**Product**
A radio-controlled tracked mower for steep grass banks.

**Who needs it and why**
- Owners of sloping gardens, orchards and ponds, and small contractors.
- They now use brush cutters on ground where people slip. The operator should stand on level ground.

**Goals and targets**
- Cut at least 480 mm wide.
- Cutting height 30 to 130 mm, set from the transmitter.
- Mow across banks of 40 degrees and climb 35 degrees.
- Travel at 2.5 km/h or more.
- Work four hours away from a mains socket, with stops of five minutes at most.
- Control from 50 m in plain sight.

**Limits**
- Pass a 1,050 mm garden gate and stand in 1,200 mm of van floor.
- Mass up to 160 kg, for common loading ramps.
- Electrical system 24 V, to suit the dealers' chargers and test gear.
- Take a push of 1,200 N at the middle of the front without damage.

**Environment**
- Wet grass, dust, rain, hidden stones, outdoor storage under a sheet.

**Safety**
- ISO 5395, including the time that the cutter may run on after a stop.
- A lost radio signal must stop travel and cutting.
- An emergency stop on the machine. Releasing it must start nothing.

**Volume and cost**
- 800 a year.
- Works cost up to 1,600 euros, for a shop price near 3,500 euros.

**Maker**
- A garden-machinery firm with its own sheet-metal, machining, tube, welding and paint shops. Regular suppliers provide mouldings, forgings, castings, pressings, extrusions, rubber goods and electronics.

## Design

**What a 35-degree bank asks**

At the 160 kg limit, a 35-degree climb needs 160 × 9.81 × sin 35° = 900 N. Rolling drag, taken as a tenth of the load on the ground, adds 129 N. The tracks must therefore pull about 1,030 N together, and brakes must hold the machine when they stop.

On a 40-degree cross slope the centre of mass must stay inside the lower track. Width is limited by the gate, so heavy parts must sit low.

**Petrol for the blade, electricity for the tracks**

An all-electric machine is quiet and simple. But 3.3 kW at the cutter for four hours is 13 kWh. Lead-acid blocks of 240 Wh and 6 kg would weigh 330 kg, and lithium cells would break the cost aim.

A bought 190 cc vertical-shaft engine turns the cutter directly and can be refuelled in the field. It also belts a 1,000 W generator, which charges two 12 V 20 Ah lead-acid batteries in series. Each track has its own electric gearmotor, so steering needs no clutches or hydraulics.

**Fitting the cut between the tracks**

The blades sweep 540 mm. Skirts make the deck 566 mm wide, and it moves between walls 612 mm apart inside. Tracks 123 mm wide bring the width to 919 mm, and the adjuster screws to 944 mm.

In-line track motors would reach at least 180 mm into the bay, for the motor and brake alone. That leaves 50 mm beside the generator, where cables hang. Right-angle gearmotors instead lie under each track's upper run, and only a bearing boss with its socket reaches 40 mm inside the walls.

**Track drive**

The 12-tooth sprocket moves 12 × 60 = 720 mm of track per turn, an effective radius of 115 mm. The 1,030 N climb needs 59 N m a side. The motor gives 1.6 N m × 40 × 0.94 = 60 N m at 75 rpm, with peaks of 120 N m.

At peak, the tight run of track pulls about 1,050 N more than the slack one. With 2,100 N in both runs together, 20 mm beyond the shaft's shoulder, the 25 mm shaft sees 27 MPa in bending and 39 MPa in torsion. A 150 mm high gusset carries the pull from the wall to the track beam.

Six ductile-iron wheels, 144 mm across, each run on two sealed 6204 bearings. The end axles slide 30 mm inward to release the track and 38 mm outward to take up wear.

**Lifting the engine with the deck**

An engine fixed to the frame would need a spindle and a belt that follows the moving deck. We bolt the engine to the deck and lift both, an estimated 40 kg.

Four bell cranks with 200 mm arms keep the deck level. A cross bar joins the front pair, and tie rods drive the rear pair. At full height the arms need 392 N × 0.20 m = 78 N m. The actuators act 94 mm from the pivots, so they need 836 N together. One 750 N actuator is too weak; two carry 418 N each. Their self-locking screws hold the height without power.

The 70 mm stroke takes about 9 s and moves the cut from 19 to 151 mm. On a bank the deck pushes sideways on the arms, so each pivot hub is 22 mm long with a bush at each end.

**A cutter that meets stones**

Two hardened 42CrMo4 blades swing on a plate bar and can fold back from a stone. At 2,800 rpm each pulls about 3.2 kN (0.18 kg at 0.21 m radius and 293 rad/s). The blades are cranked down 12 mm, so their screw heads run about 3 mm above the cut.

Beside and behind the blades, steel skirts and a rear wall end 7 mm below them. A slit rubber flap closes the front. Ribs 4 × 38 mm stiffen the 3 mm deck under the engine and generator.

**Making 800 a year**

Press tools would be spread over too few machines. Walls, beams, deck, box and covers are therefore laser-cut and bent where needed. All but the covers are welded, and tabs in slots place many of the plates. Walls, beams and cranks are S355. The box, cover and deck are S235.

Wheels and sprockets have shapes worth a foundry pattern, so they are sand-cast and machined. Pins, axles, hubs and pulleys are turned. The bumper, tie rods and throttle lever are bent. The flap is die-cut.

Engine, generator, gearmotors, actuators, tracks, batteries, track controllers and radio are bought. Of the electronics, only the control board is our own.

**Power, cables and stopping**

Batteries and electronics sit in a steel box behind the engine, under a lid with a foam seal. A fan draws air through filters. Two aerials stand outside the steel, on opposite walls.

A 100 A fuse and 16 mm² cable feed the track controllers. Seven glands lead cables out of the front wall; those to the deck hang with slack for its travel.

Loss of signal releases the spring-applied brakes to close and earths the ignition. The emergency stop also earths it through a separate lead. After a stop, the reset button must be pressed and the sticks must be at neutral.

**Assembly and service**

The frame is welded and powder-coated, then takes wheels, gearmotors and sprockets. The deck is completed on a bench and raised from below. Pivot pins, tie rods and actuators follow, then electrics, cover and lid. Tracks and bumper go on last.

Two star knobs open the lid. To change the belt, the blade bar comes off first, and the belt guard then passes over the blade hub.

**Check against the brief**

- Cut width: met, 540 mm against 480 mm.
- Cutting height: met, 19 to 151 mm against 30 to 130 mm. The actuators give no position signal, so the operator sets it by eye.
- Cross slope of 40 degrees: tipping is estimated at 59 degrees. Grip and the engine's oil supply are to be tested.
- Climb of 35 degrees: to be tested. At the mass limit the sum gives 59 N m against 60 rated, which leaves no room for more drag than assumed, except in short peaks, which the limit below holds to 1,100 N for both tracks. Backward tipping is estimated at 45 degrees with the deck up, partly because the batteries sit at the rear. On this climb a pull of 145 × 9.81 × cos 35° × tan 45° = 1,165 N then lifts the front at the lowest estimated mass, and the motors can peak at 2,100 N. The track controllers therefore report motor current, and from it the control board holds both tracks' joint pull to 1,100 N, still above the climb's 1,030 N. Before release, the tipping angle must be measured and the limit set to suit it; how truly and how soon the limit acts has to be tested. A fixed half of 1,100 N, or 550 N a track, would leave only 35 N above the climb's 515 N for steering. Whether brakes that close while it backs down can tip it has to be tested. Grip, brake holding and the engine's oil supply need tests too.
- Speed: met, 3.2 km/h at rated motor speed against 2.5 km/h.
- Four hours' work: to be tested. All drives at rated load take 57 A and the generator gives 35 A, so long climbs drain the batteries. At that load their 20 Ah last under an hour. The mean current over a working day must be worked out, and the generator enlarged if it passes 35 A. Fuel use and refuelling time need tests.
- Range of 50 m: to be tested.
- Size: met, about 1,044 mm long and 944 mm wide over screws and aerial, for a 1,050 mm gate and 1,200 mm of van floor.
- Mass: estimates run from 145 to 156 kg; to be weighed.
- 24 V system: met, two 12 V batteries in series supply all electric drives.
- Front push of 1,200 N: met, about 87 MPa in the bumper tube against a yield point of 235 MPa, if the push is spread over the tube's height. A sharp point may dent the 2 mm wall; this has to be tried, and the wall thickened if it dents.
- Wet grass, rain, dust and outdoor storage under a sheet: to be tested.
- Hidden stones: the blades can fold back, but blade impact and thrown stones are to be tested.
- Signal loss: the track drives stop and their brakes close; whether they hold on a slope is to be tested. The ignition is cut too, but the cutter runs on, so a prompt end to cutting is missed.
- Emergency stop: met; its release starts nothing. The cutter runs on here too.
- ISO 5395: missed. There is no blade clutch or brake, and the cutter runs on for an estimated 10 s. This saves parts but must be solved before sale. The engine needs a spring-applied flywheel brake that closes at every stop and loss of signal; the model still lacks it. The brake's torque, the solenoid that holds it off, and that solenoid's room and current have to be worked out, and the run-on must then be timed.
- Works cost: not costed; parts and shop time must be added up against 1,600 euros before release. Lead-acid batteries, direct blade drive, bought units and plate work without press tools serve it.

Three other weak spots remain. The deck has no skid or roller, so it can scalp a hump; a skid or roller must be added. If one actuator stands while the other pushes at its 900 N peak, the cross bar's 13 mm ends can yield and must be thicker. If one corner of the deck snags, both actuators can put 3 kN into one tie rod, and its hook may yield; it needs a thicker rod or a limit on the actuators' force. All three changes have to be sized before release.

design.py (build123d, millimetres) builds the pieces and their assembly, and ends with product, the parts list, where each made piece names the folder of its shop programs. Its other words: bodies: what moves as one, the first standing still; joins: how the copies of a body hold; joints: a tree, each at 0 in the pose drawn; stops: copies that meet at the end of a range; loops: pins that close a linkage; couples: gears, screws, belts and cables; rolls: how it runs on the floor; cables: drawn only; order: each copy with the way it comes from, and how far; show: about six seconds of the product at work; along: threaded on before the wire is fixed; yearly: how many are made in a year; spec: the ratings, loads, sizes and flows of such a product; drives: what moves each axis; tools: tool points with their payload. Part 1 of 4:

FILE: design.py
"""Radio-controlled tracked slope mower. The bumper looks toward -y; the machine's left side is +x."""
from functools import cache
from math import acos, asin, atan2, cos, degrees, hypot, pi, radians, sin, sqrt, tan

from build123d import *


SIDES = (1, -1)  # left, right
EDGE = 0.5  # lead-in on turned edges
CLEAR = {3: 3.4, 4: 4.5, 6: 6.6, 8: 9, 10: 11}  # clearance holes, ISO 273
WASHER = {6: (6.4, 12, 1.6), 8: (8.4, 16, 1.6), 10: (10.5, 20, 2), 12: (13, 24, 2.5)}  # ISO 7089: bore, outside, thickness
HEXAGON = {4: (7, 2.8, 3.2, 5), 6: (10, 4, 5.2, 7), 8: (13, 5.3, 6.8, 9.2), 10: (16, 6.4, 8.4, 11.4)}  # across flats; height of head, nut, lock nut
CLINCH_HOLE = 8.7  # for a self-clinching nut M6
PRESS = {"bush": 0.04, "outer ring": 0.02, "inner ring": 0.01}  # interference on the diameter: H7/r7, N7 and k5
KEYWAY = {25: (8, 7, 4, 3.3), 17: (5, 5, 3, 2.3)}  # DIN 6885 by shaft: width, height, depth in the shaft and in the hub

# Frame
WALL_X, WALL_T = 310, 4
RAIL_Z, RAIL_W = 360, 30
FRAME_FRONT, FRAME_REAR = -450, 380
NOSE_Z, THROAT_Y, THROAT_Z = 275, -180, 236  # the wall's cut-out above the front idler
HEEL_Z, WALL_BOTTOM = 150, 138  # the wall's rear and lower edges
FRONT_TUBE_D, FRONT_TUBE_Y, FRONT_TUBE_Z, TUBE_WALL = 25, -434, 336, 2
REAR_TUBE, REAR_TUBE_Z = 40, 330
PLATE_T, PLATE_W = 8, 32
RAIL_HOLE_Y, RAIL_HOLE_X = -425, 295
GUSSET_YS, GUSSET_W, GUSSET_H = (-150, 95), 55, 92  # the second stands under the gearmotor
MOTOR_GUSSET_Y, MOTOR_GUSSET_H = 250, 150  # it carries the track's pull on the overhung sprocket down to the beam
TAB_L, TAB_PLAY, BEAM_TAB_Y, GUSSET_TAB_Z = 24, 0.2, 190, 40  # tabs in slots place beams, cheeks, gussets and ribs for welding

# Tracks and wheels
TRACK_X, TRACK_W, TRACK_T, TRACK_LINKS, TRACK_PITCH = 398, 123, 15, 33, 60
TREAD_H, GUIDE_H = 13, 18
POCKET_W, GUIDE_GAP = 16, 34  # the wheels run on the lands between the sprocket's pockets and the guide horns
WHEEL_D, WHEEL_W, WHEEL_RIM, WHEEL_WEB, WHEEL_HUB_D, WHEEL_HUB_W, WHEEL_EDGE = 144, 32, 9, 12, 64, 38, 1.5
AXLE_Z = TREAD_H + TRACK_T + WHEEL_D / 2
BEAM_Y, HALF_BASE = -15, 328
AXLE_YS = (BEAM_Y - HALF_BASE, BEAM_Y, BEAM_Y + HALF_BASE)
BEAM_X, BEAM_TOP, BEAM_BOTTOM, BEAM_NOSE_R = 442, 152, 68, 32
BEAM_HALF, BEAM_TOP_HALF, CHEEK_X = 388, 345, 338
SLOT_FROM, SLOT_TO = 298, 366  # axle slots, from the middle of the beam
ROLLER_SLOT, IDLER_SLOT, IDLER_SLOT_X = (124, 38), (220, 58), TRACK_X - 2
FLARE_W, FLARE_L = 6, 36  # the idler slots widen at their mouths, to clear the track's outer guide horns
BEARING_BORE, BEARING_D, BEARING_W = 20, 47, 14  # 6204
SEAT_D, JOURNAL_D = BEARING_D - PRESS["outer ring"], BEARING_BORE + PRESS["inner ring"]
SHOULDER_W, SHOULDER_D, CIRCLIP_D, CIRCLIP_W = 4, 41, 49.5, 1.85  # groove to DIN 472
BEARING_X = TRACK_X - WHEEL_HUB_W / 2 + SHOULDER_W
AXLE_D, AXLE_L, AXLE_TAP, AXLE_DRILL = 26, BEAM_X - WALL_T - CHEEK_X - 1, 24, 31.5  # it ends short, so that the screws clamp the bearings
SPACER_BORE, SPACER_L = 20.5, BEAM_X - WALL_T - BEARING_X - 2 * BEARING_W
ADJUSTER_D, ADJUSTER_L, ADJUSTER_BORE = 28, 20, 10.5
TENSION_AF, TENSION_L, TENSION_Y, TENSION_SCREW_L = 20, 12, 266, 100
SPROCKET_Y, SPROCKET_Z, SPROCKET_TEETH = 172, 287, 12
SPROCKET_R, TOOTH_H, TOOTH_ROOT, TOOTH_TIP = 107, 11, 24, 11
SPROCKET_W, SPROCKET_RIM_R, SPROCKET_WEB, SPROCKET_HUB_D, SPROCKET_HUB_W = 14, 88, 10, 54, 40
SPROCKET_WINDOWS, WINDOW_R, WINDOW_D, WINDOW_ANGLE = 4, 58, 38, 32
GEAR_BOSS_D, GEAR_BOSS_L, MOTOR_SHAFT, MOTOR_SEAT = 80, 38, 25, TRACK_X - SPROCKET_HUB_W / 2 - WALL_X
GEAR_R, GEAR_W, GEAR_FLANGE_R, GEAR_NOSE = 58, 56, 70, 75  # the gear case stands outside the wall, within the track's loop
MOTOR_D, MOTOR_L, BRAKE_D, BRAKE_L, MOTOR_OUT, MOTOR_DIP = 76, 140, 72, 40, 40, 17  # the motor points forward under the track's upper run
MOTOR_SOCKET = 22  # behind the axis
MOTOR_SCREWS = [(60 * cos(radians(a)), 60 * sin(radians(a))) for a in (40, 140, 220, 320)]
END_WASHER_D, END_WASHER_T = 38, 8  # thick enough for a screw's 30 kN across the hub's bore

# Bumper
BUMPER_H, BUMPER_W, BUMPER_Z, BUMPER_CORNER = 60, 20, 317, 3
BUMPER_Y = FRAME_FRONT - PLATE_T - BUMPER_W / 2
BUMPER_KNEE, BUMPER_ANGLE, BUMPER_LEG, BUMPER_R = 340, 22, 125, 100
BUMPER_SCREW_X, BUMPER_SCREW_ZS = 294, (BUMPER_Z + 17, BUMPER_Z - 17)
SLEEVE_D, BUMPER_HOLE = 12, 12.5  # sleeves keep the screws from crushing the tube

# Lift
PIVOT_YS, PIVOT_Z = (-357, -41), 296
CRANK_X, CRANK_T, CRANK_HUB_R = 253, 6, 20
ARM, ARM_DROP, ARM_END_R = 200, 14, 16  # the arms' ends
LEVER, LEVER_LEAN, LEVER_END_R, TIE_R, BAR_R = 98, 6, 14, 59, 35
BAR_D, BAR_END_D = 16, 13  # the cross bar's shoulders set the cranks' distance
PIN_D, PIN_PLAY, PIN_HEAD_D, CLIP_HOLE = 12, 0.05, 20, 2.8
BUSH_D, BUSH_FLANGE, END_PLAY = 16, 1, 0.3
CRANK_IN, CRANK_OUT = CRANK_X - CRANK_T / 2, CRANK_X + CRANK_T / 2
HUB_BODY, HUB_SPIGOT, HUB_LENGTH = 24, 20, 22  # a crank's hub has a bush at each end, for the deck's side load on a bank
HUB_END = CRANK_IN + HUB_LENGTH
SHIM_D, SHIM_T = 18, 2  # DIN 988; rings on both sides of each hub are picked to suit the welded frame's width
BOSS_D, BOSS_PILOT = 22, 16
BOSS_X = HUB_END + BUSH_FLANGE + END_PLAY + SHIM_T
PIVOT_PIN = (71, 4, 65.5, 16)  # length, head, cross hole and knurled seat under the head
HANGER_PIN = (10, 16, 18, 9)  # ISO 7379 12 x 10: shoulder, M10 thread, head across and high; the arm floats 1.5 each way on it
HANGER_FACE = CRANK_X - (BUSH_FLANGE + HANGER_PIN[0]) / 2
HANGER_X, HANGER_W, HANGER_TAB = HANGER_FACE - CRANK_T / 2, 64, 20
TIE_D, TIE_X, TIE_BEND_R, TIE_HOOK, TIE_HOOK_THREAD, TIE_TAIL, TIE_THREAD = 8, 238.5, 10, 32, 14, 52, 80
HOOK_BUSH_D, TIE_HOLE, SWIVEL_W, SWIVEL_BACK = 12, 8.2, 16, 10
SWIVEL_CLIP = (11.5, 1.1, 2)  # DIN 471 12 x 1: the groove's diameter and width, and the collar beyond it
EYE_BORE, EYE_SLEEVE_L, EYE_SCREW_HOLE = 12.1, 24, 8.5  # an actuator's eyes turn on sleeves that the screws clamp
ACTUATOR_X, ACTUATOR_Y = 281, -137
ACTUATOR_SHUT, ACTUATOR_STROKE = 180, 70  # eye to eye; the stroke gives heights of cut from 19 to 151
LUG_X, LUG_R, LUG_W, LUG_T = 297, 15, 36, 8

# Deck and cutter
ENGINE_Y, DECK_Z, DECK_T = 35, 200, 3
DECK_X, DECK_FRONT, DECK_REAR = 283, -441, 287
SKIRT_H, SKIRT_NOSE, SKIRT_NOSE_R, LIP_H = 97, 76, 44, 30  # skirts and rear wall end 7 under the blades
RIB_T, RIB_H, RIB_X, CROSS_RIB_Y, RIB_TABS, CROSS_RIB_TAB = 4, 38, 70, -118, (-40, 130), 130  # under the engine and the generator
FLAP_T, FLAP_W, FLAP_TOP, FLAP_H, FLAP_SLIT, SLIT_W = 4, 560, 5, 89, 56, 1.5
STRIP_T, STRIP_H, FLAP_SCREWS, FLAP_PITCH = 3, 23, 7, 83
FLAP_SCREW_Z = -FLAP_TOP - STRIP_H / 2
FLAP_XS = [(k - (FLAP_SCREWS - 1) / 2) * FLAP_PITCH for k in range(FLAP_SCREWS)]
ENGINE_PILOT, CRANK_D, CRANK_SEAT = 80, 25, -8
ENGINE_SCREWS = [(101.5 * cos(radians(a)), 101.5 * sin(radians(a))) for a in (30, 150, 270)]  # 203 circle
GENERATOR_Y, GENERATOR_EAR, GENERATOR_SHAFT, GENERATOR_PILOT, GENERATOR_H = 202, 94, 17, 50, 114
BELT_SLACK, BELT_TAKE_UP = 18, 10  # the generator slides forward to fit the belt, and back as it wears
ENGINE_PULLEY, GENERATOR_PULLEY = (110, 44, CRANK_D, 38), (60, 32, GENERATOR_SHAFT, 34)  # outside, hub, bore, groove's angle
PULLEY_L, PULLEY_RIM, GROOVE_W, GROOVE_DEPTH, BELT_H = 24, 16, 9.7, 11, 8  # SPZ, ISO 4183
PULLEY_WASHER_T = 4
BELT_Z = CRANK_SEAT - PULLEY_L + PULLEY_RIM / 2
GUARD_X, GUARD_FRONT, GUARD_REAR, GUARD_H, GUARD_TAB = 62, -64, 252, 42, 22
GUARD_SCREWS = [(x, y) for y in (GUARD_FRONT - 13, GUARD_REAR + 13) for x in (-46, 46)]
CUT, BLADE_Z, BLADE_PIVOT = 540, 110, 170  # the cutter
BLADE_T, BLADE_W, BLADE_LAND, BLADE_BEVEL, BLADE_EDGE = 4, 50, 0.4, 30, 54  # the bevel begins so far from the pivot
BLADE_DROP, BLADE_KNEE, BLADE_SLOPE, BLADE_BEND_R = 12, 24, 25, 8  # cranked, so that all screws run above the cut
BLADE_ROOT_Z = BLADE_Z + BLADE_DROP
BLADE_BUSH_BORE, BLADE_BUSH_D, BLADE_BUSH_FLANGE_D, BLADE_BUSH_FLANGE = 10.5, 18, 30, 2.5
BLADE_BAR_T, BLADE_BAR_END_R = 8, 24
BLADE_BAR_Z = BLADE_ROOT_Z + BLADE_T + END_PLAY
HUB_D, HUB_PILOT_D, HUB_PILOT, HUB_CIRCLE, HUB_TAP = 80, 40, 5, 64, 16  # it fills the belt guard's hole, and the guard comes off over it
HUB_L = DECK_Z + CRANK_SEAT - PULLEY_L - BLADE_BAR_Z - BLADE_BAR_T

# Cover and throttle
COVER_Z, COVER_T, COVER_X, COVER_FRONT, COVER_R = 424, 3, 320, 116, 95
NOTCH_X, NOTCH_Y, LEG_W, FOOT_L = 160, 196, 36, 34
COVER_LIP_X, COVER_LIP = 212, 14
FOOT_SCREW, FOOT_HOLE = (294, 97), 8.5
COVER_FLANGE_X, COVER_FLANGE_H, COVER_SCREW_X, COVER_SCREW_Z = 200, 30, 180, 405
SPARE_HOLES = [(-9, 338), (-17, 313), (-57, 245)]
THROTTLE_PIVOT, GATE_X, GATE_YS = (-195, 324), -299, (284, 324)
THROTTLE_ANGLE, THROTTLE_D, THROTTLE_BEND_R = 15, 10, 16
THROTTLE_LEGS = ((118, 0), (70, 66), (73, 23))  # length and rise of each straight
KNOB_SEAT, LEVER_THREAD = 15, 17
THROTTLE_SLEEVE_L, FRICTION_T = 30, 1  # the screw clamps its sleeve; the disc springs alone press the hub
DISC, DISC_FITTED = (12.2, 25, 0.7, 1.6), 1.1  # DIN 2093 C 25: bore, outside, thickness, free height; two in series give 540 N
THROTTLE_HUB_D, THROTTLE_HUB_L, THROTTLE_HUB_BORE = 25, THROTTLE_SLEEVE_L - FRICTION_T - 2 * DISC_FITTED, SLEEVE_D + 0.2
WIRE_R, WIRE_HOLE = 100, 2  # where the throttle wire hooks into the lever, for a stroke of 37
THROTTLE_Z = 400  # the lever swings under the gate's nuts
GATE_T, GATE_FENCE_X, GATE_FENCE_YS, GATE_FENCE_H, GATE_NOTCH_YS = 3, -277, (280, 350), 33, (295, 338)
GATE_W, GATE_TAB_X, GATE_TAB_Y, GATE_TAB_L = 22, -296, 242, 37
CLIP_Z, THROTTLE_CLIPS, LIFT_CLIP = COVER_Z - COVER_T - 6, ((-130, 214), (90, 214)), (222, 160)  # cable clips under the cover

# Electrical box; all that is in it
BOX_X, BOX_T, BOX_FLOOR, BOX_REAR = 262, 2, 216, 534
LID_KNEE, LID_ANGLE, LID_LIP, LID_GAP = 430, 27, 14, 4
LID_X, GASKET = 266, (8, 6)  # the foam strip's width and thickness; the walls squeeze it by a third
LID_OPEN = 125  # the hinges' heels hold it there
HINGE_X, HINGE_L, HINGE_LEAF, HINGE_R = 232, 40, 21, 4
HINGE_AXIS = (FRAME_REAR, COVER_Z + HINGE_R)
HINGE_SCREWS = [(s * HINGE_X + d, 13) for s in SIDES for d in (-11, 11)]
KNOB_X, KNOB_S, LID_TAB_W, LID_TAB_T = 228, 14, 22, 6  # s: down the lid's slope
KNOB_STUD = 16
STOP_AT, RESET_AT, SWITCH_AT, METER_AT, LAMP_AT = (-160, 36), (-100, 72), (-50, 72), (40, 72), (120, 72)
FAN_Y, FAN_Z, FAN_PITCH, FAN_T, FAN_GUARD_T, FAN_HOOD = 488, 330, 50, 15, 2, 28
GLAND_X, GENERATOR_GLAND_X, ENGINE_GLAND_X, GLAND_ZS = 243, -203, -166, (286, 252)
POWER_GLANDS = [(x, GLAND_ZS[0]) for x in (GLAND_X, -GLAND_X, GENERATOR_GLAND_X, ENGINE_GLAND_X)]  # M20: the motors, the generator and the engine
GLANDS = [(x, GLAND_ZS[1]) for x in (GLAND_X, -GLAND_X, ENGINE_GLAND_X)]  # M16: the actuators and the stop button's ignition lead
BATTERY = (181, 77, 167)
PAD, PAD_GAP = (50, 20, 6), 4  # foam, squeezed by a third
BATTERY_XS, BATTERY_Y, POST_X, POST_Y = (-46, -46 + BATTERY[0]), FRAME_REAR + BOX_T + PAD_GAP + BATTERY[1] / 2, 75, -23
CHOCK_L, CHOCK_H = 56, 24
OUTLET_AT, DRAINS = (-104, 497), [(215, 497), (-215, 505)]  # in the floor; the air leaves through a filter
END_HOLES = [(y, 346) for y in (439, 473, 507)]
END_CAP_AT, END_CAP_HOLE, END_CAP_H = (518, 270), 19, 12  # a grey domed cap, low in the right end
STRAP_W, STRAP_FOOT, STRAP_EAR = 24, 26, 9  # the ear ends so far above its screw
COVER_SCREW_XS = (-COVER_SCREW_X, *BATTERY_XS, COVER_SCREW_X)  # the inner two also hold the battery straps
STRAP_SCREW_Y = BATTERY_Y + BATTERY[1] / 2 + 15
CONTROLLER_XS, CONTROLLER_Z, CONTROLLER_SCREWS = (70, -70), 305, [(x, z) for x in (-52, 52) for z in (-30, 30)]
CONTACTOR_AT, FUSE_AT, UNIT_SCREWS = (185, 292), (185, 346), (-30, 30)  # on the rear wall, the fuse on top
STARTER_RELAY_AT, TERMINALS_AT, RECEIVER_AT = (-212, 372), (-203, 456), (470, 300)  # on the front wall, on the floor, on the right end
STUDS = {"controls": (-36, -20), "starter": (-18, -20), "generator": (0, -20), "plus": (17, 20), "engine": (37, -20), "battery": (37, 0), "tracks": (37, 20)}  # the last three on the minus bar
AERIALS_AT, AERIAL_THREAD, AERIAL_L, AERIAL_OUT = [(243, 358), (-142, 300)], 6.35, 55, 16  # RP-SMA, in the front and the rear wall
BOARD, BOARD_AT, BOARD_T, STANDOFF = (100, 130), (-204, 290), 1.6, 8  # upright on the rear wall; it comes away with its standoffs
BOARD_HOLES = [(x, y) for x in (-45, 45) for y in (-60, 60)]
PLUGS = {"supply": (-22, -54), "switch": (0, -54), "contactors": (26, -54), "right lift": (-41, -14), "left lift": (41, -14), "tracks": (42, 6), "brakes": (42, 23), "fan": (42, 40),
         "receiver": (-42, 12), "engine": (-41, 42), "stop": (11, 58), "panel": (28, 58)}


# ---------------------------------------------------------------- geometry that several pieces share

def polar(r, angle):
    return r * cos(radians(angle)), r * sin(radians(angle))


def on_lever(r):
    """y and z of a point on a crank's upright lever, from its pivot."""
    return polar(r, 90 + LEVER_LEAN)


ARM_END = polar(ARM, -ARM_DROP)
ACTUATOR_Z = PIVOT_Z + on_lever(LEVER)[1]
ROD_EYE_Y = PIVOT_YS[0] + on_lever(LEVER)[0]
ACTUATOR_L = ACTUATOR_Y - ROD_EYE_Y
TIE_Z, TIE_YS = PIVOT_Z + on_lever(TIE_R)[1], [y + on_lever(TIE_R)[0] for y in PIVOT_YS]
HANGER_YS, HANGER_Z = [y + ARM_END[0] for y in PIVOT_YS], PIVOT_Z + ARM_END[1]
MOTOR_HOLES = [(SPROCKET_Y + y, SPROCKET_Z + z) for y, z in (polar(hypot(u, v), degrees(atan2(v, u)) + MOTOR_DIP) for u, v in MOTOR_SCREWS)]


def tangents(circles):
    """The angle of the outward normal on each straight of a band round the circles (x, y, r), anticlockwise."""
    pairs = zip(circles, circles[1:] + circles[:1])
    return [atan2(b[1] - a[1], b[0] - a[0]) - acos((a[2] - b[2]) / hypot(b[0] - a[0], b[1] - a[1])) for a, b in pairs]


def wrapped(circles, grow=0):
    """The area inside a taut band round the circles."""
    normals = tangents(circles)
    rim = lambda c, a: (c[0] + (c[2] + grow) * cos(a), c[1] + (c[2] + grow) * sin(a))
    with BuildSketch() as sketch:
        with BuildLine():
            for k, circle in enumerate(circles):
                sweep_angle = (normals[k] - normals[k - 1]) % (2 * pi)
                ThreePointArc(rim(circle, normals[k - 1]), rim(circle, normals[k - 1] + sweep_angle / 2), rim(circle, normals[k]))
                Line(rim(circle, normals[k]), rim(circles[(k + 1) % len(circles)], normals[k]))
        make_face()
    return sketch.sketch


def outline(*corners):
    """A polygon of corners (x, y), or (x, y, radius) where they are rounded."""
    points = [c[:2] for c in corners]
    if sum(a[0] * b[1] - b[0] * a[1] for a, b in zip(points, points[1:] + points[:1])) < 0:
        points.reverse()
    with BuildSketch() as sketch:
        Polygon(*points, align=None)
        for x, y, radius in (c for c in corners if len(c) > 2):
            fillet(sketch.vertices().sort_by_distance((x, y, 0))[0], radius)
    return sketch.sketch


def folded(points, t, r=None):
    """The section of sheet t thick that lies left of the line through the points; inside radius r, or t."""
    r = r or t
    ways = [(Vector(b) - Vector(a)).normalized() for a, b in zip(points, points[1:])]
    near, far = [], []
    for point, before, after in zip(points, ways[:1] + ways, ways + ways[-1:]):
        turn, middle = before.cross(after).Z, (before + after).normalized()
        across = Vector(point) + Vector(-middle.Y, middle.X) * (t / middle.dot(after))
        radii = ((), ()) if abs(turn) < 1e-9 else ((r + t,), (r,)) if turn > 0 else ((r,), (r + t,))
        near.append((*point, *radii[0]))
        far.append((across.X, across.Y, *radii[1]))
    return outline(*near, *reversed(far))


def turned(profile):
    """A piece of the half section (r, z) or (r, z, radius), about z."""
    with BuildPart() as part:
        with BuildSketch(Plane.XZ):
            add(outline(*profile))
        revolve(axis=Axis.Z)
    return part.part


def sleeve_profile(bore, d, length):
    return [(bore / 2 + EDGE, 0), (d / 2 - EDGE, 0), (d / 2, EDGE), (d / 2, length - EDGE), (d / 2 - EDGE, length),
            (bore / 2 + EDGE, length), (bore / 2, length - EDGE), (bore / 2, EDGE)]


def ring(bore, d, length):
    return turned([(bore / 2, 0), (d / 2, 0), (d / 2, length), (bore / 2, length)])


def block(x, y, z, radius=0, axis=Axis.Z):
    """A box between the limits x, y and z, its edges along the axis rounded."""
    with BuildPart() as part:
        with Locations((min(x), min(y), min(z))):
            Box(abs(x[1] - x[0]), abs(y[1] - y[0]), abs(z[1] - z[0]), align=Align.MIN)
        if radius:
            fillet(part.edges().filter_by(axis) if axis else part.edges(), radius)
    return part.part


def rod(start, end, d):
    way = Vector(end) - Vector(start)
    return Solid.make_cylinder(d / 2, way.length, Plane(start, z_dir=way))


def keyway(bore):
    """A hub's keyway toward +x."""
    width, _, _, depth = KEYWAY[bore]
    return outline((0, -width / 2), (bore / 2 + depth, -width / 2), (bore / 2 + depth, width / 2), (0, width / 2))


def across_y(y):
    """A sketch plane with x and z as its axes; it is extruded toward -y."""
    return Plane.XZ.offset(-y)


def across_x(x):
    """A sketch plane with y and z as its axes; it is extruded toward +x."""
    return Plane.YZ.offset(x)


SLOPE = Plane((0, LID_KNEE, COVER_Z), x_dir=(1, 0, 0), z_dir=(0, sin(radians(LID_ANGLE)), cos(radians(LID_ANGLE))))


def slope_z(y, below=0):
    """The height of the lid's slope at y, or of a plane so far under it."""
    return COVER_Z - (y - LID_KNEE) * tan(radians(LID_ANGLE)) - below / cos(radians(LID_ANGLE))


# ---------------------------------------------------------------- frame

def axle_openings():
    """The middle axle's hole and the end axles' slots, in y from the beam's middle, and z."""
    with BuildSketch() as sketch:
        with Locations((0, AXLE_Z)):
            Circle(CLEAR[10] / 2)
        with Locations(*[(s * (SLOT_FROM + SLOT_TO) / 2, AXLE_Z) for s in SIDES]):
            SlotCenterToCenter(SLOT_TO - SLOT_FROM, CLEAR[10])
    return sketch.sketch


def beam_nose(end, top):
    """Corners of the rounded end of a beam, from its top edge round to its lower one; end is 1 or -1."""
    return [(end * BEAM_TOP_HALF, top), (end * BEAM_HALF, AXLE_Z + BEAM_NOSE_R, BEAM_NOSE_R - 4), (end * BEAM_HALF, BEAM_BOTTOM, BEAM_NOSE_R - 4)]


@cache
def make_side_wall_left():
    bend_z = RAIL_Z - 2 * WALL_T
    toe, heel, ledge = BEAM_Y - BEAM_TOP_HALF, BEAM_Y + BEAM_TOP_HALF, BEAM_TOP + 6
    with BuildPart() as part:
        with BuildSketch(across_x(WALL_X - WALL_T)):
            add(outline((FRAME_FRONT, bend_z), (FRAME_FRONT, NOSE_Z), (THROAT_Y + 18, THROAT_Z, 24), (THROAT_Y - 60, ledge, 30),
                        (toe, ledge, 5), (toe, WALL_BOTTOM, 5), (heel, WALL_BOTTOM, 30), (FRAME_REAR, HEEL_Z), (FRAME_REAR, bend_z)))
            with Locations(*[(y, PIVOT_Z) for y in PIVOT_YS]):
                Circle(BOSS_PILOT / 2 + 0.15, mode=Mode.SUBTRACT)
            with Locations((SPROCKET_Y, SPROCKET_Z)):
                Circle(GEAR_BOSS_D / 2 + 0.25, mode=Mode.SUBTRACT)
            with Locations(*MOTOR_HOLES):
                Circle(CLEAR[8] / 2, mode=Mode.SUBTRACT)
            with Locations(*[(BEAM_Y + s * BEAM_TAB_Y, BEAM_TOP - WALL_T / 2) for s in SIDES]):
                Rectangle(TAB_L + TAB_PLAY, WALL_T + TAB_PLAY, mode=Mode.SUBTRACT)
            with Locations(*[(y, BEAM_TOP + GUSSET_TAB_Z) for y in (*GUSSET_YS, MOTOR_GUSSET_Y)]):
                Rectangle(WALL_T + TAB_PLAY, TAB_L + TAB_PLAY, mode=Mode.SUBTRACT)
        extrude(amount=WALL_T)
        with BuildSketch(across_y(FRAME_REAR)):  # the rail
            add(folded([(WALL_X, bend_z - 1), (WALL_X, RAIL_Z), (WALL_X - RAIL_W, RAIL_Z)], WALL_T))
        extrude(amount=FRAME_REAR - FRAME_FRONT)
        with Locations((*FOOT_SCREW, RAIL_Z)):
            Hole(FOOT_HOLE / 2, WALL_T)
        with Locations((RAIL_HOLE_X, RAIL_HOLE_Y, RAIL_Z)):
            Hole(CLEAR[6] / 2, WALL_T)
    return part.part


def make_side_wall_right():
    with BuildPart() as part:
        add(mirror(make_side_wall_left(), Plane.YZ, mode=Mode.PRIVATE))
    return part.part


def make_track_beam():
    """With its cheek it forms the channel in which the three wheels turn."""
    bend_z, side = BEAM_TOP - 2 * WALL_T, IDLER_SLOT_X + IDLER_SLOT[1] / 2
    with BuildPart() as part:
        with BuildSketch(across_y(BEAM_TOP_HALF)):
            add(folded([(BEAM_X, bend_z - 3), (BEAM_X, BEAM_TOP), (WALL_X, BEAM_TOP)], WALL_T))
        extrude(amount=2 * BEAM_TOP_HALF)
        with BuildSketch(across_x(BEAM_X - WALL_T)):
            add(outline(*beam_nose(-1, bend_z - 3), *reversed(beam_nose(1, bend_z - 3))))
            add(axle_openings(), mode=Mode.SUBTRACT)
        extrude(amount=WALL_T)
        with BuildSketch(Plane.XY.offset(BEAM_TOP)):
            with Locations((TRACK_X, 0)):
                RectangleRounded(*reversed(ROLLER_SLOT), 10)
            with Locations(*[(IDLER_SLOT_X, s * BEAM_TOP_HALF) for s in SIDES]):
                RectangleRounded(*reversed(IDLER_SLOT), 12)
            add([outline((side, s * (BEAM_TOP_HALF - FLARE_L)), (side + FLARE_W, s * BEAM_TOP_HALF), (side, s * BEAM_TOP_HALF)) for s in SIDES])
            with Locations(*[(CHEEK_X - WALL_T / 2, s * BEAM_TAB_Y) for s in SIDES]):
                Rectangle(WALL_T + TAB_PLAY, TAB_L + TAB_PLAY)
        extrude(amount=-WALL_T, mode=Mode.SUBTRACT)
        with BuildSketch(Plane.XY.offset(BEAM_TOP)):
            with Locations(*[(WALL_X - WALL_T / 2, s * BEAM_TAB_Y) for s in SIDES]):
                Rectangle(WALL_T, TAB_L)
        extrude(amount=-WALL_T)
    return part.part


def make_beam_cheek():
    with BuildPart() as part:
        with BuildSketch(Plane.YZ):
            add(outline(*beam_nose(-1, BEAM_TOP - WALL_T), *reversed(beam_nose(1, BEAM_TOP - WALL_T))))
            with Locations(*[(s * BEAM_TAB_Y, BEAM_TOP - WALL_T / 2) for s in SIDES]):
                Rectangle(TAB_L, WALL_T)
            add(axle_openings(), mode=Mode.SUBTRACT)
        extrude(amount=WALL_T / 2, both=True)
    return part.part


def gusset_plate(height):
    with BuildPart() as part:
        with BuildSketch():
            add(outline((8, 0), (GUSSET_W, 0), (GUSSET_W, 6), (6, height), (0, height), (0, 8)))
            with Locations((-WALL_T / 2, GUSSET_TAB_Z)):
                Rectangle(WALL_T, TAB_L)
        extrude(amount=WALL_T / 2, both=True)
    return part.part


def make_gusset():
    return gusset_plate(GUSSET_H)


def make_motor_gusset():
    return gusset_plate(MOTOR_GUSSET_H)


def make_corner_plate():
    """Ties a wall's rear edge to the box, so that the tracks can't splay on a side slope"""
    with BuildPart() as part:
        with BuildSketch(Plane.XZ):
            add(outline((BOX_X, RAIL_Z), (BOX_X, BOX_FLOOR, 10), (WALL_X - 12, HEEL_Z, 4), (WALL_X, HEEL_Z), (WALL_X, RAIL_Z, 2 * WALL_T)))
        extrude(amount=WALL_T / 2, both=True)
    return part.part


def make_front_tube():
    with BuildPart() as part:
        with BuildSketch(Plane.YZ):
            Circle(FRONT_TUBE_D / 2)
            Circle(FRONT_TUBE_D / 2 - TUBE_WALL, mode=Mode.SUBTRACT)
        extrude(amount=WALL_X - WALL_T, both=True)
    return part.part


def make_rear_tube():
    with BuildPart() as part:
        with BuildSketch(Plane.YZ):
            RectangleRounded(REAR_TUBE, REAR_TUBE, 2 * TUBE_WALL)
            RectangleRounded(REAR_TUBE - 2 * TUBE_WALL, REAR_TUBE - 2 * TUBE_WALL, TUBE_WALL, mode=Mode.SUBTRACT)
        extrude(amount=WALL_X - WALL_T, both=True)
    return part.part


def make_bumper_plate():
    """Closes the rail's end; its y is the height above the ground."""
    with BuildPart() as part:
        with BuildSketch():
            add(outline((-PLATE_W / 2, NOSE_Z, 3), (PLATE_W / 2, NOSE_Z, 3), (PLATE_W / 2, RAIL_Z, 8), (-PLATE_W / 2, RAIL_Z, 8)))
            with Locations(*[(0, z) for z in BUMPER_SCREW_ZS]):
                Circle(8 / 2, mode=Mode.SUBTRACT)
        extrude(amount=PLATE_T)
    return part.part


def make_actuator_lug():
    foot = RAIL_Z - ACTUATOR_Z
    with BuildPart() as part:
        with BuildSketch():
            Circle(LUG_R)
            add(outline((-LUG_W / 2, foot), (LUG_W / 2, foot), (LUG_R, 0), (-LUG_R, 0)))
            Circle(EYE_SCREW_HOLE / 2, mode=Mode.SUBTRACT)
        extrude(amount=LUG_T / 2, both=True)
    return part.part


BOSS_L = WALL_X - WALL_T - BOSS_X
BOSS_PROFILE = [(PIN_D / 2 + EDGE, 0), (BOSS_D / 2 - EDGE, 0), (BOSS_D / 2, EDGE), (BOSS_D / 2, BOSS_L), (BOSS_PILOT / 2, BOSS_L), (BOSS_PILOT / 2, BOSS_L + WALL_T - EDGE),
                (BOSS_PILOT / 2 - EDGE, BOSS_L + WALL_T), (PIN_D / 2 + EDGE, BOSS_L + WALL_T), (PIN_D / 2, BOSS_L + WALL_T - EDGE), (PIN_D / 2, EDGE)]


def make_pivot_boss():
    return turned(BOSS_PROFILE)


def make_tension_nut():
    with BuildPart() as part:
        with BuildSketch():
            RegularPolygon(TENSION_AF / 2, 6, major_radius=False)
            Circle(10 / 2, mode=Mode.SUBTRACT)
        extrude(amount=TENSION_L)
    return part.part


def bumper_path():
    x, y = polar(BUMPER_LEG, BUMPER_ANGLE)
    return [(-BUMPER_KNEE - x, y, 0), (-BUMPER_KNEE, 0, 0), (BUMPER_KNEE, 0, 0), (BUMPER_KNEE + x, y, 0)]


def make_bumper():
    with BuildPart() as part:
        with BuildLine() as path:
            FilletPolyline(*bumper_path(), radius=BUMPER_R)
        with BuildSketch(Plane(path.line @ 0, x_dir=(0, 0, 1), z_dir=path.line % 0)):
            RectangleRounded(BUMPER_H, BUMPER_W, BUMPER_CORNER)
            RectangleRounded(BUMPER_H - 2 * TUBE_WALL, BUMPER_W - 2 * TUBE_WALL, BUMPER_CORNER - TUBE_WALL, mode=Mode.SUBTRACT)
        sweep(path=path.line)
        with BuildSketch(Plane.XZ):
            with Locations(*[(s * BUMPER_SCREW_X, z - BUMPER_Z) for s in SIDES for z in BUMPER_SCREW_ZS]):
                Circle(BUMPER_HOLE / 2)
        extrude(amount=BUMPER_W, both=True, mode=Mode.SUBTRACT)
    return part.part


def make_tube_plug():
    """Bought; z = 0 is the tube's end."""
    h, w = BUMPER_H / 2, BUMPER_W / 2
    with BuildPart() as part:
        add(block((-h, h), (-w, w), (0, 3), BUMPER_CORNER))
        add(block((TUBE_WALL - h, h - TUBE_WALL), (TUBE_WALL - w, w - TUBE_WALL), (-14, 0), BUMPER_CORNER - TUBE_WALL))
        add(block((4 - h, h - 4), (4 - w, w - 4), (-14, 0), 1), mode=Mode.SUBTRACT)
    return part.part


# ---------------------------------------------------------------- running gear

def wheel_profile(stock=0):
    """The wheel's outside, from the hub's lower face round to its upper one; with stock, the casting's, whose tread has draft."""
    hub, rim, web = WHEEL_HUB_W / 2 + stock, WHEEL_W / 2, WHEEL_WEB / 2
    half = [(WHEEL_HUB_D / 2 - 1, hub), (WHEEL_HUB_D / 2, web, 4), (WHEEL_D / 2 - WHEEL_RIM - 1, web, 4), (WHEEL_D / 2 - WHEEL_RIM, rim, 1.5)]
    tread = [(WHEEL_D / 2 + stock - WHEEL_EDGE, rim), (WHEEL_D / 2 + stock, rim - WHEEL_EDGE)]
    middle = [(WHEEL_D / 2 + stock + 0.4, 0)] if stock else []
    return [(r, -z, *rest) for r, z, *rest in half + tread] + middle + list(reversed(half + tread))


SEAT_FLOOR = SHOULDER_W - WHEEL_HUB_W / 2
GROOVE_Z = SEAT_FLOOR + 2 * BEARING_W


def make_wheel():
    seat, top = SEAT_D / 2, WHEEL_HUB_W / 2
    return turned([(SHOULDER_D / 2, -top), *wheel_profile(), (seat + 1, top), (seat, top - 1), (seat, GROOVE_Z + CIRCLIP_W), (CIRCLIP_D / 2, GROOVE_Z + CIRCLIP_W),
                   (CIRCLIP_D / 2, GROOVE_Z), (seat, GROOVE_Z), (seat, SEAT_FLOOR), (SHOULDER_D / 2, SEAT_FLOOR)])


AXLE_STEP = BEARING_X - CHEEK_X


def make_axle():
    with BuildPart() as part:
        add(turned([(0, 0), (AXLE_D / 2 - EDGE, 0), (AXLE_D / 2, EDGE), (AXLE_D / 2, AXLE_STEP), (JOURNAL_D / 2, AXLE_STEP),
                    (JOURNAL_D / 2, AXLE_L - 1), (JOURNAL_D / 2 - 1, AXLE_L), (0, AXLE_L)]))
        for end in (Plane.XY.offset(AXLE_L), Plane.YX):  # M10 in each end, with the tap drill's run-on
            add(end * turned([(0, 0), (5, 0), (5, -AXLE_TAP), (4.25, -AXLE_TAP), (4.25, 1.5 - AXLE_DRILL), (0, -AXLE_DRILL)]), mode=Mode.SUBTRACT)
    return part.part


def make_axle_spacer():
    return turned(sleeve_profile(SPACER_BORE, AXLE_D, SPACER_L))


def make_adjuster_bush():
    return turned(sleeve_profile(ADJUSTER_BORE, ADJUSTER_D, ADJUSTER_L))


def make_end_washer():
    with BuildPart() as part:
        with BuildSketch():
            Circle(END_WASHER_D / 2)
            Circle(10.5 / 2, mode=Mode.SUBTRACT)
        extrude(amount=END_WASHER_T)
    return part.part


def sprocket_teeth(inset=0):
    """The sprocket's outline; inset draws it in for the pattern's draft."""
    root, tip = SPROCKET_R - inset, SPROCKET_R + TOOTH_H - inset
    at_root, at_tip = degrees((TOOTH_ROOT / 2 - inset) / SPROCKET_R), degrees((TOOTH_TIP / 2 - inset) / tip)
    step = 360 / SPROCKET_TEETH
    with BuildSketch() as sketch:
        with BuildLine():
            for a in (k * step for k in range(SPROCKET_TEETH)):
                Polyline(polar(root, a - at_root), polar(tip, a - at_tip), polar(tip, a + at_tip), polar(root, a + at_root))
                ThreePointArc(polar(root, a + at_root), polar(root, a + step / 2), polar(root, a + step - at_root))
        make_face()
        fillet(sketch.vertices(), 3)
    return sketch.sketch


def sprocket_window(grow=0):
    with BuildSketch() as sketch:
        with BuildLine(mode=Mode.PRIVATE) as middle:
            CenterArc((0, 0), WINDOW_R, 45 - WINDOW_ANGLE / 2, WINDOW_ANGLE)
        SlotArc(middle.edges()[0], WINDOW_D + 2 * grow)
    return sketch.sketch


def sprocket_dish(stock=0):
    """Hub, web and rim as a half section, without the bore."""
    half = [(0, SPROCKET_HUB_W / 2 + stock), (SPROCKET_HUB_D / 2 - 1, SPROCKET_HUB_W / 2 + stock), (SPROCKET_HUB_D / 2, SPROCKET_WEB / 2, 4),
            (SPROCKET_RIM_R - 4, SPROCKET_WEB / 2, 4), (SPROCKET_RIM_R, SPROCKET_W / 2, 3), (SPROCKET_R + 2 * TOOTH_H, SPROCKET_W / 2)]
    return half + [(r, -z, *rest) for r, z, *rest in reversed(half)]


def make_sprocket():
    with BuildPart() as part:
        add(turned(sprocket_dish()))
        with BuildSketch():
            add(sprocket_teeth())
            with PolarLocations(0, SPROCKET_WINDOWS):
                add(sprocket_window(), mode=Mode.SUBTRACT)
            Circle(MOTOR_SHAFT / 2, mode=Mode.SUBTRACT)
            add(keyway(MOTOR_SHAFT), mode=Mode.SUBTRACT)
        extrude(amount=SPROCKET_HUB_W, both=True, mode=Mode.INTERSECT)
        with Locations(Plane.XY.offset(SPROCKET_HUB_W / 2), Plane.YX.offset(SPROCKET_HUB_W / 2)):
            CounterSinkHole(MOTOR_SHAFT / 2, MOTOR_SHAFT / 2 + 1, 2, 90)
    return part.part


TRACK_CIRCLES = [(SPROCKET_Y, SPROCKET_Z, SPROCKET_R), (AXLE_YS[0], AXLE_Z, WHEEL_D / 2), (AXLE_YS[2], AXLE_Z, WHEEL_D / 2)]
MESH_ANGLE = tangents(TRACK_CIRCLES)[-1]  # a tooth stands where the track meets the sprocket


def on_track(links):
    """The track's inner face so many links from where it meets the sprocket: x across, z outward."""
    normals, runs = tangents(TRACK_CIRCLES), []
    for k, (y, z, r) in enumerate(TRACK_CIRCLES):
        turn, after = (normals[k] - normals[k - 1]) % (2 * pi), TRACK_CIRCLES[(k + 1) % 3]
        runs.append((turn * (r + TRACK_T / 2), y, z, r, normals[k - 1], turn, 0))
        straight = sqrt((after[0] - y) ** 2 + (after[1] - z) ** 2 - (after[2] - r) ** 2)
        runs.append((straight, y, z, r, normals[k], 0, straight))
    left = links / TRACK_LINKS % 1 * sum(run[0] for run in runs)
    for length, y, z, r, start, turn, straight in runs:
        if left <= length:
            a, on = start + turn * left / length, straight * left / length
            return Plane((0, y + r * cos(a) - on * sin(a), z + r * sin(a) + on * cos(a)), x_dir=(1, 0, 0), z_dir=(0, cos(a), sin(a)))
        left -= length


def band(circles, section):
    """A closed belt round the circles; section: (outward from their rims, across)."""
    path, (x, y, r), normal = wrapped(circles).wire(), circles[0], tangents(circles)[0]
    out = Vector(cos(normal), sin(normal))
    with BuildPart() as part:
        with BuildSketch(Plane(Vector(x, y) + out * r, x_dir=out, z_dir=out.cross(Vector(0, 0, 1)))):
            add(outline(*section))
        sweep(path=path)
    return part.part


def make_track():
    """Bought: rubber over steel cores, with staggered T lugs outside, and pockets between guide horns inside."""
    def tee(z, spread):
        heel, neck, toe, bar, stem = 20 - spread, 29 + spread, 55 + spread, 15 + spread, 4.5 + spread
        return Plane.XY.offset(z) * outline((heel, -bar), (neck, -bar), (neck + 3, -stem), (toe, -stem), (toe, stem), (neck + 3, stem), (neck, bar), (heel, bar))

    gap = GUIDE_GAP / 2
    lug = Solid.make_loft([tee(TRACK_T - 3, 4).wire(), tee(TRACK_T + TREAD_H, 0).wire()], ruled=True)
    horn = Solid.make_loft([(Plane.XY.offset(z) * outline((x0, -y), (x1, -y), (x1, y), (x0, y))).wire()
                            for z, x0, x1, y in ((3, gap, gap + 14, 14), (-GUIDE_H, gap + 2, gap + 10, 6))], ruled=True)
    pocket, panel = block((-POCKET_W / 2, POCKET_W / 2), (-16, 16), (-4, TOOTH_H + 0.5)), block((-12, 12), (-17, 17), (TRACK_T - 1.5, TRACK_T + 2))
    edge, other, links = TRACK_W / 2, Rot(0, 0, 180), range(TRACK_LINKS)
    with BuildPart() as part:
        add(Plane.YZ * band(TRACK_CIRCLES, [(0, -36), (7, -edge), (TRACK_T, -edge), (TRACK_T, edge), (7, edge), (0, 36)]))
        add([on_track(k) * pocket for k in links] + [on_track(k + 0.5) * panel for k in links], mode=Mode.SUBTRACT)
        add([shape for k in links for shape in (on_track(k + 0.25) * lug, on_track(k + 0.75) * other * lug, on_track(k + 0.5) * horn, on_track(k + 0.5) * other * horn)])
        split(bisect_by=Plane.XY.offset(-0.01))
    return part.part


def keyseat(shaft, length):
    """A parallel key's room on the +x side of a shaft along z, about z = 0; also the key itself."""
    width, height, depth, _ = KEYWAY[shaft]
    with BuildPart() as part:
        with BuildSketch(across_x(shaft / 2 - depth)):
            SlotOverall(length, width, rotation=90)
        extrude(amount=height)
    return part.part


def make_gearmotor():
    """Bought, a right-angle drive. z = 0 is the flange's face on the wall, and the inner bearing's boss looks into the bay; motor and brake point to +x."""
    boss, r, brake, end = GEAR_BOSS_D / 2, MOTOR_D / 2, GEAR_NOSE + MOTOR_L, GEAR_NOSE + MOTOR_L + BRAKE_L
    with BuildPart() as part:
        add(turned([(0, -GEAR_BOSS_L), (boss - 2, -GEAR_BOSS_L, 4), (boss - 2, -28), (boss, -28), (boss, 0), (GEAR_FLANGE_R, 0), (GEAR_FLANGE_R, 14, 2), (GEAR_R, 14),
                    (GEAR_R, GEAR_W, 5), (34, GEAR_W), (32, 64), (0, 64)]))
        add([block((20, GEAR_NOSE - 12), (-30, 30), (0, GEAR_W + 4), 6, Axis.X), block((GEAR_NOSE - 12, GEAR_NOSE), (-r - 1, r + 1), (0, MOTOR_OUT + r), 14, Axis.X)])  # bevel stage, motor flange
        add(Plane((0, 0, MOTOR_OUT), z_dir=(1, 0, 0)) * turned([(0, GEAR_NOSE), (r - 1, GEAR_NOSE), (r - 1, GEAR_NOSE + 2), (r, GEAR_NOSE + 2), (r, brake), (BRAKE_D / 2, brake), (BRAKE_D / 2, end, 6), (0, end)]))
        add(rod((-MOTOR_SOCKET, 0, -GEAR_BOSS_L), (-MOTOR_SOCKET, 0, -GEAR_BOSS_L - 6), 24))  # keyed socket
        add([rod((0, 0, 40), (0, 0, 64), 32.2), *[rod((x, y, 0), (x, y, 14), 8) for x, y in MOTOR_SCREWS], *[rod((x, y, 14), (x, y, 30), 9) for x, y in MOTOR_SCREWS]], mode=Mode.SUBTRACT)
    return part.part


MOTOR_TIP = MOTOR_SEAT + SPROCKET_HUB_W - 2


def make_motor_shaft():
    with BuildPart() as part:
        add(turned([(0, 40.1), (16, 40.1), (16, MOTOR_SEAT), (MOTOR_SHAFT / 2, MOTOR_SEAT), (MOTOR_SHAFT / 2, MOTOR_TIP - 1), (MOTOR_SHAFT / 2 - 1, MOTOR_TIP),
                    (5, MOTOR_TIP), (5, MOTOR_TIP - 24), (0, MOTOR_TIP - 24)]))
        add(Pos(0, 0, MOTOR_SEAT + 19) * keyseat(MOTOR_SHAFT, 32), mode=Mode.SUBTRACT)
    return part.part


# ---------------------------------------------------------------- lift

def crank(lever, end, holes):
    """A bell crank about its pivot, in the plane of y and z; holes: (radius on the lever, diameter)."""
    with BuildPart() as part:
        with BuildSketch(Plane.YZ):
            add(wrapped([(0, 0, CRANK_HUB_R), (*ARM_END, ARM_END_R)]))
            add(wrapped([(0, 0, CRANK_HUB_R), (*on_lever(lever), end)]))
            Circle(HUB_SPIGOT / 2 + 0.1, mode=Mode.SUBTRACT)
            with Locations(ARM_END):
                Circle(BUSH_D / 2, mode=Mode.SUBTRACT)
            for r, d in holes:
                with Locations(on_lever(r)):
                    Circle(d / 2, mode=Mode.SUBTRACT)
        extrude(amount=CRANK_T / 2, both=True)
        corner = part.edges().filter_by(Axis.X).sort_by_distance((0, *polar(CRANK_HUB_R * 1.5, 45 + (LEVER_LEAN - ARM_DROP) / 2)))[0]
        fillet(corner, 12)
    return part.part


def make_front_crank():
    return crank(LEVER, LEVER_END_R, [(BAR_R, BAR_END_D + 0.2), (TIE_R, HOOK_BUSH_D), (LEVER, EYE_SCREW_HOLE)])


def make_rear_crank():
    return crank(TIE_R, ARM_END_R, [(TIE_R, HUB_SPIGOT + 0.2)])


def crank_hub_profile(bore):
    return [(bore / 2 + EDGE, 0), (HUB_SPIGOT / 2 - EDGE, 0), (HUB_SPIGOT / 2, EDGE), (HUB_SPIGOT / 2, CRANK_T), (HUB_BODY / 2, CRANK_T), (HUB_BODY / 2, HUB_LENGTH - EDGE),
            (HUB_BODY / 2 - EDGE, HUB_LENGTH), (bore / 2 + EDGE, HUB_LENGTH), (bore / 2, HUB_LENGTH - EDGE), (bore / 2, EDGE)]


def make_crank_hub():
    """Its spigot is welded into a crank; the bore is reamed afterwards."""
    return turned(crank_hub_profile(BUSH_D))


BAR_TIP = CRANK_OUT - 1
BAR_END_PROFILE = [(BAR_END_D / 2 - EDGE, BAR_TIP), (BAR_END_D / 2, BAR_TIP - EDGE), (BAR_END_D / 2, CRANK_IN), (BAR_D / 2, CRANK_IN)]


def make_cross_bar():
    """Solid, to bear one actuator's whole thrust in torsion while the other stands."""
    return turned([(0, BAR_TIP), *BAR_END_PROFILE, *[(r, -z) for r, z in reversed(BAR_END_PROFILE)], (0, -BAR_TIP)])


def pin_profile(length, head, seat):
    r, tight = (PIN_D - PIN_PLAY) / 2, (PIN_D + 0.02) / 2
    return [(0, -length), (r - 1, -length), (r, 1 - length), (r, -seat - EDGE), (tight, -seat), (tight, 0), (PIN_HEAD_D / 2, 0), (PIN_HEAD_D / 2, head - 0.8), (PIN_HEAD_D / 2 - 0.8, head), (0, head)]


def make_pivot_pin():
    length, head, hole, seat = PIVOT_PIN
    with BuildPart() as part:
        add(turned(pin_profile(length, head, seat)))
        add(rod((-PIN_D, 0, -hole), (PIN_D, 0, -hole), CLIP_HOLE), mode=Mode.SUBTRACT)
    return part.part


def make_hanger_pin():
    """Bought; z = 0 is its shoulder's seat on the hanger."""
    shoulder, thread_length, head, height = HANGER_PIN
    r, top = (PIN_D - PIN_PLAY) / 2, shoulder + height
    return socket([*shank(10, thread_length), (r, 0), (r, shoulder), (head / 2, shoulder), (head / 2, top - 1), (head / 2 - 1, top), (0, top)], top, 6, 5)


def bent_rod(points, d, radius):
    with BuildPart() as part:
        with BuildLine() as path:
            FilletPolyline(*points, radius=radius)
        with BuildSketch(Plane(path.line @ 0, z_dir=path.line % 0)):
            Circle(d / 2)
        sweep(path=path.line)
    return part.part


TIE_PATH = [(TIE_HOOK, 0, 0), (0, 0, 0), (0, PIVOT_YS[1] - PIVOT_YS[0] + TIE_TAIL, 0)]


def make_tie_rod():
    """The hook's plain shank turns in a bush of the front crank, and only its tip is threaded; two nuts set the tail in the swivel."""
    return bent_rod(TIE_PATH, TIE_D, TIE_BEND_R)


SWIVEL_SEAT, SWIVEL_GROOVE = CRANK_IN - BUSH_FLANGE - END_PLAY - TIE_X, HUB_END + BUSH_FLANGE + END_PLAY - TIE_X
SWIVEL_TIP = SWIVEL_GROOVE + SWIVEL_CLIP[1] + SWIVEL_CLIP[2]

def make_tie_swivel():
    """The tie rod passes along y. Its long journal takes the rod's offset into the crank's hub, so that the rod's thread is hardly bent."""
    r, (groove, width, _) = (PIN_D - PIN_PLAY) / 2, SWIVEL_CLIP
    with BuildPart() as part:
        add(block((-SWIVEL_W / 2, SWIVEL_W / 2), (-SWIVEL_W / 2, SWIVEL_W / 2), (-SWIVEL_BACK, SWIVEL_SEAT)))
        add(turned([(0, SWIVEL_SEAT), (r, SWIVEL_SEAT), (r, SWIVEL_GROOVE), (groove / 2, SWIVEL_GROOVE), (groove / 2, SWIVEL_GROOVE + width), (r, SWIVEL_GROOVE + width),
                    (r, SWIVEL_TIP - EDGE), (r - EDGE, SWIVEL_TIP), (0, SWIVEL_TIP)]))
        add(rod((0, -SWIVEL_W, 0), (0, SWIVEL_W, 0), TIE_HOLE), mode=Mode.SUBTRACT)
    return part.part


def make_swivel_clip():
    """Bought, DIN 471."""
    with BuildPart() as part:
        with BuildSketch():
            with Locations((-0.3, 0)):
                Circle(7.6)
            with Locations((7.2, 0)):
                RectangleRounded(3.6, 8, 1.5)
                Rectangle(8, 1.2, mode=Mode.SUBTRACT)
            Circle(SWIVEL_CLIP[0] / 2, mode=Mode.SUBTRACT)
        extrude(amount=1)
    return part.part


def make_clip():
    """Bought R-clip, about the pin that it holds."""
    wire, loop, wrap = 2.5, 5, 100
    bow = (PIN_D + wire) / 2
    waist = polar(bow + wire, 90 - wrap / 2)
    lean = degrees(asin((waist[1] - loop) / (loop + wire)))
    with BuildPart() as part:
        with BuildLine() as path:
            leg = Line((-16, 0), (waist[0] + polar(loop + wire, lean)[0], 0))
            for radius, angle in ((loop, 270 - lean), (wire, lean - 90 - wrap / 2), (bow, wrap), (wire, -90)):
                leg = JernArc(leg @ 1, leg % 1, radius, angle)
            PolarLine(leg @ 1, 5, direction=leg % 1)
        with BuildSketch(Plane(path.line @ 0, z_dir=path.line % 0)):
            Circle(wire / 2)
        sweep(path=path.line)
    return part.part


def flanged_bush(bore, d, flange):
    tight = (d + PRESS["bush"]) / 2
    return turned([(bore / 2, -CRANK_T), (tight, -CRANK_T), (tight, 0), (flange / 2, 0), (flange / 2, BUSH_FLANGE), (bore / 2, BUSH_FLANGE)])


ACTUATOR_NOSE, ACTUATOR_CAP = -160, 12


def make_actuator():
    """Bought. The rear eye is the origin, the rod leaves toward -y, the motor lies on the -x side."""
    with BuildPart() as part:
        for y, length, inset in ((-24, 9, 0), (-33, 1, 0.8), (-34, 14, 0)):  # the gear case's two halves and their seam
            with BuildSketch(across_y(y)):
                add(outline((19 - inset, inset - 20, 7), (19 - inset, 20 - inset, 7), (inset - 63, 22 - inset, 20), (inset - 63, inset - 22, 20)))
            extrude(amount=length)
        with BuildSketch(across_y(-48)):  # tube
            add(outline((18, -11), (18, 11), (11, 18), (-11, 18), (-18, 11), (-18, -11), (-11, -18), (11, -18)))
        extrude(amount=-48 - ACTUATOR_NOSE - ACTUATOR_CAP)
        add([rod((-41, -48, 0), (-41, -55, 0), 42), rod((-41, -55, 0), (-41, -122, 0), 39), rod((-41, -122, 0), (-41, -130, 0), 37), rod((-41, -130, 0), (-41, -135, 0), 14)])
        add([rod((-41, -130, z), (-41, -132, z), 5) for z in (-13, 13)] + [rod((17, y, 0), (19.2, y, 0), 5) for y in (-62, -138)])  # screw heads
        with BuildSketch():  # rear bracket
            add(outline((11, -24), (11, 12), (-11, 12), (-11, -12), (-50, -24)))
        extrude(amount=11, both=True)
        add([rod((-12, 0, 0), (12, 0, 0), EYE_BORE), rod((0, -60, 0), (0, ACTUATOR_NOSE, 0), 20.2)], mode=Mode.SUBTRACT)
    return part.part


def make_actuator_cap():
    with BuildPart() as part:
        with BuildSketch(across_y(ACTUATOR_NOSE + ACTUATOR_CAP)):
            RectangleRounded(37, 37, 11)
            Circle(10.1, mode=Mode.SUBTRACT)
        extrude(amount=ACTUATOR_CAP)
    return part.part


def make_actuator_rod():
    """With its end sleeve, which a small cross screw holds."""
    eye = -ACTUATOR_L
    with BuildPart() as part:
        add([rod((0, -114, 0), (0, eye + 19, 0), 20), rod((0, eye + 19, 0), (0, eye - 18, 0), 22)])
        add([rod((0, eye + 14, -13), (0, eye + 14, 13), 9)])
        add([rod((-12, eye, 0), (12, eye, 0), EYE_BORE), rod((0, eye - 10, 0), (0, eye - 18, 0), 11)], mode=Mode.SUBTRACT)
    return part.part


# ---------------------------------------------------------------- deck and cutter: the origin is the crankshaft, in the deck's top face

def make_deck():
    """Steel closes the cutter's chamber at the sides and behind, and the rear corners are welded; the grass leaves under the front flap."""
    bend = 2 * DECK_T
    relief, inside = bend + 2, DECK_X - DECK_T - 0.5
    with BuildPart() as part:
        with BuildSketch(across_x(relief - DECK_X)):  # plate with the front lip and the rear wall
            add(folded([(DECK_REAR, -SKIRT_H), (DECK_REAR, 0), (DECK_FRONT, 0), (DECK_FRONT, -LIP_H)], DECK_T))
        extrude(amount=2 * (DECK_X - relief))
        front, rear = DECK_FRONT + relief, DECK_REAR - relief
        with BuildSketch(across_y(rear)):  # skirts
            add(folded([(DECK_X, -SKIRT_H), (DECK_X, 0), (-DECK_X, 0), (-DECK_X, -SKIRT_H)], DECK_T))
        extrude(amount=rear - front)
        with BuildSketch(Plane.YZ):
            add(outline((front, -LIP_H), (front, -SKIRT_H - 1), (0, -SKIRT_H - 1), (0, -LIP_H)))
            add(outline((front, 0), (front, -SKIRT_NOSE, SKIRT_NOSE_R), (-CUT / 2 - 40, -SKIRT_NOSE), (-CUT / 2, -SKIRT_H, 20), (rear, -SKIRT_H), (rear, 0)), mode=Mode.SUBTRACT)
        extrude(amount=DECK_X, both=True, mode=Mode.SUBTRACT)
        add([block((-inside, inside), (DECK_REAR - DECK_T, DECK_REAR), (-SKIRT_H, -relief)),  # rear corners
             *[block((s * (DECK_X - DECK_T), s * DECK_X), (rear, DECK_REAR - DECK_T), (-SKIRT_H, -relief)) for s in SIDES]])
        with BuildSketch():
            Circle(ENGINE_PILOT / 2 + 0.25)
            with Locations(*ENGINE_SCREWS):
                Circle(CLEAR[8] / 2)
            for x, width in ((0, GENERATOR_PILOT + 0.5), *[(s * GENERATOR_EAR, CLEAR[8]) for s in SIDES]):  # slots that tension the belt
                with Locations((x, GENERATOR_Y + (BELT_TAKE_UP - BELT_SLACK) / 2)):
                    SlotCenterToCenter(BELT_SLACK + BELT_TAKE_UP, width, rotation=90)
            with Locations(*[(s * RIB_X, y) for s in SIDES for y in RIB_TABS]):
                Rectangle(RIB_T + TAB_PLAY, TAB_L + TAB_PLAY)
            with Locations(*[(s * CROSS_RIB_TAB, CROSS_RIB_Y) for s in SIDES]):
                Rectangle(TAB_L + TAB_PLAY, RIB_T + TAB_PLAY)
            with Locations(*GUARD_SCREWS):
                Circle(6 / 2)
            with Locations(*[(s * HANGER_X, y - ENGINE_Y) for s in SIDES for y in HANGER_YS]):
                Rectangle(CRANK_T + 0.4, HANGER_TAB + 0.4)
        extrude(amount=-DECK_T, mode=Mode.SUBTRACT)
        with BuildSketch(across_y(DECK_FRONT + DECK_T)):
            with Locations(*[(x, FLAP_SCREW_Z) for x in FLAP_XS]):
                Circle(CLEAR[6] / 2)
        extrude(amount=DECK_T, mode=Mode.SUBTRACT)
    return part.part


def rib(start, end, tabs):
    """On edge under the deck's plate; its x runs along it, and its upper corners clear bends and seams."""
    top, corner = -DECK_T, 5
    with BuildPart() as part:
        with BuildSketch():
            add(outline((start + corner, top), (start, top - corner), (start, top - RIB_H), (end, top - RIB_H), (end, top - corner), (end - corner, top)))
            with Locations(*[(x, top / 2) for x in tabs]):
                Rectangle(TAB_L, DECK_T)
        extrude(amount=RIB_T / 2, both=True)
    return part.part


def make_cross_rib():
    return rib(DECK_T - DECK_X, DECK_X - DECK_T, [s * CROSS_RIB_TAB for s in SIDES])


def make_long_rib():
    return rib(CROSS_RIB_Y + RIB_T / 2, DECK_REAR - DECK_T, RIB_TABS)


def make_hanger():
    foot = DECK_Z - HANGER_Z
    with BuildPart() as part:
        with BuildSketch():
            Circle(ARM_END_R)
            add(outline((-HANGER_W / 2, foot), (-HANGER_TAB / 2, foot), (-HANGER_TAB / 2, foot - DECK_T), (HANGER_TAB / 2, foot - DECK_T), (HANGER_TAB / 2, foot),
                        (HANGER_W / 2, foot), (HANGER_W / 2, foot + 6), polar(ARM_END_R, 20), polar(ARM_END_R, 160), (-HANGER_W / 2, foot + 6)))
            Circle(10 / 2, mode=Mode.SUBTRACT)
        extrude(amount=CRANK_T / 2, both=True)
    return part.part


def make_flap():
    """About the middle of its row of screws."""
    top = STRIP_H / 2
    with BuildPart() as part:
        with BuildSketch():
            add(outline((-FLAP_W / 2, top), (-FLAP_W / 2, top - FLAP_H), (FLAP_W / 2, top - FLAP_H), (FLAP_W / 2, top)))
            with Locations(*[(x, 0) for x in FLAP_XS]):
                Circle(CLEAR[6] / 2, mode=Mode.SUBTRACT)
            with Locations(*[(x + FLAP_PITCH / 2, top - FLAP_H) for x in FLAP_XS[:-1]]):
                Rectangle(SLIT_W, 2 * FLAP_SLIT, mode=Mode.SUBTRACT)
        extrude(amount=FLAP_T)
    return part.part
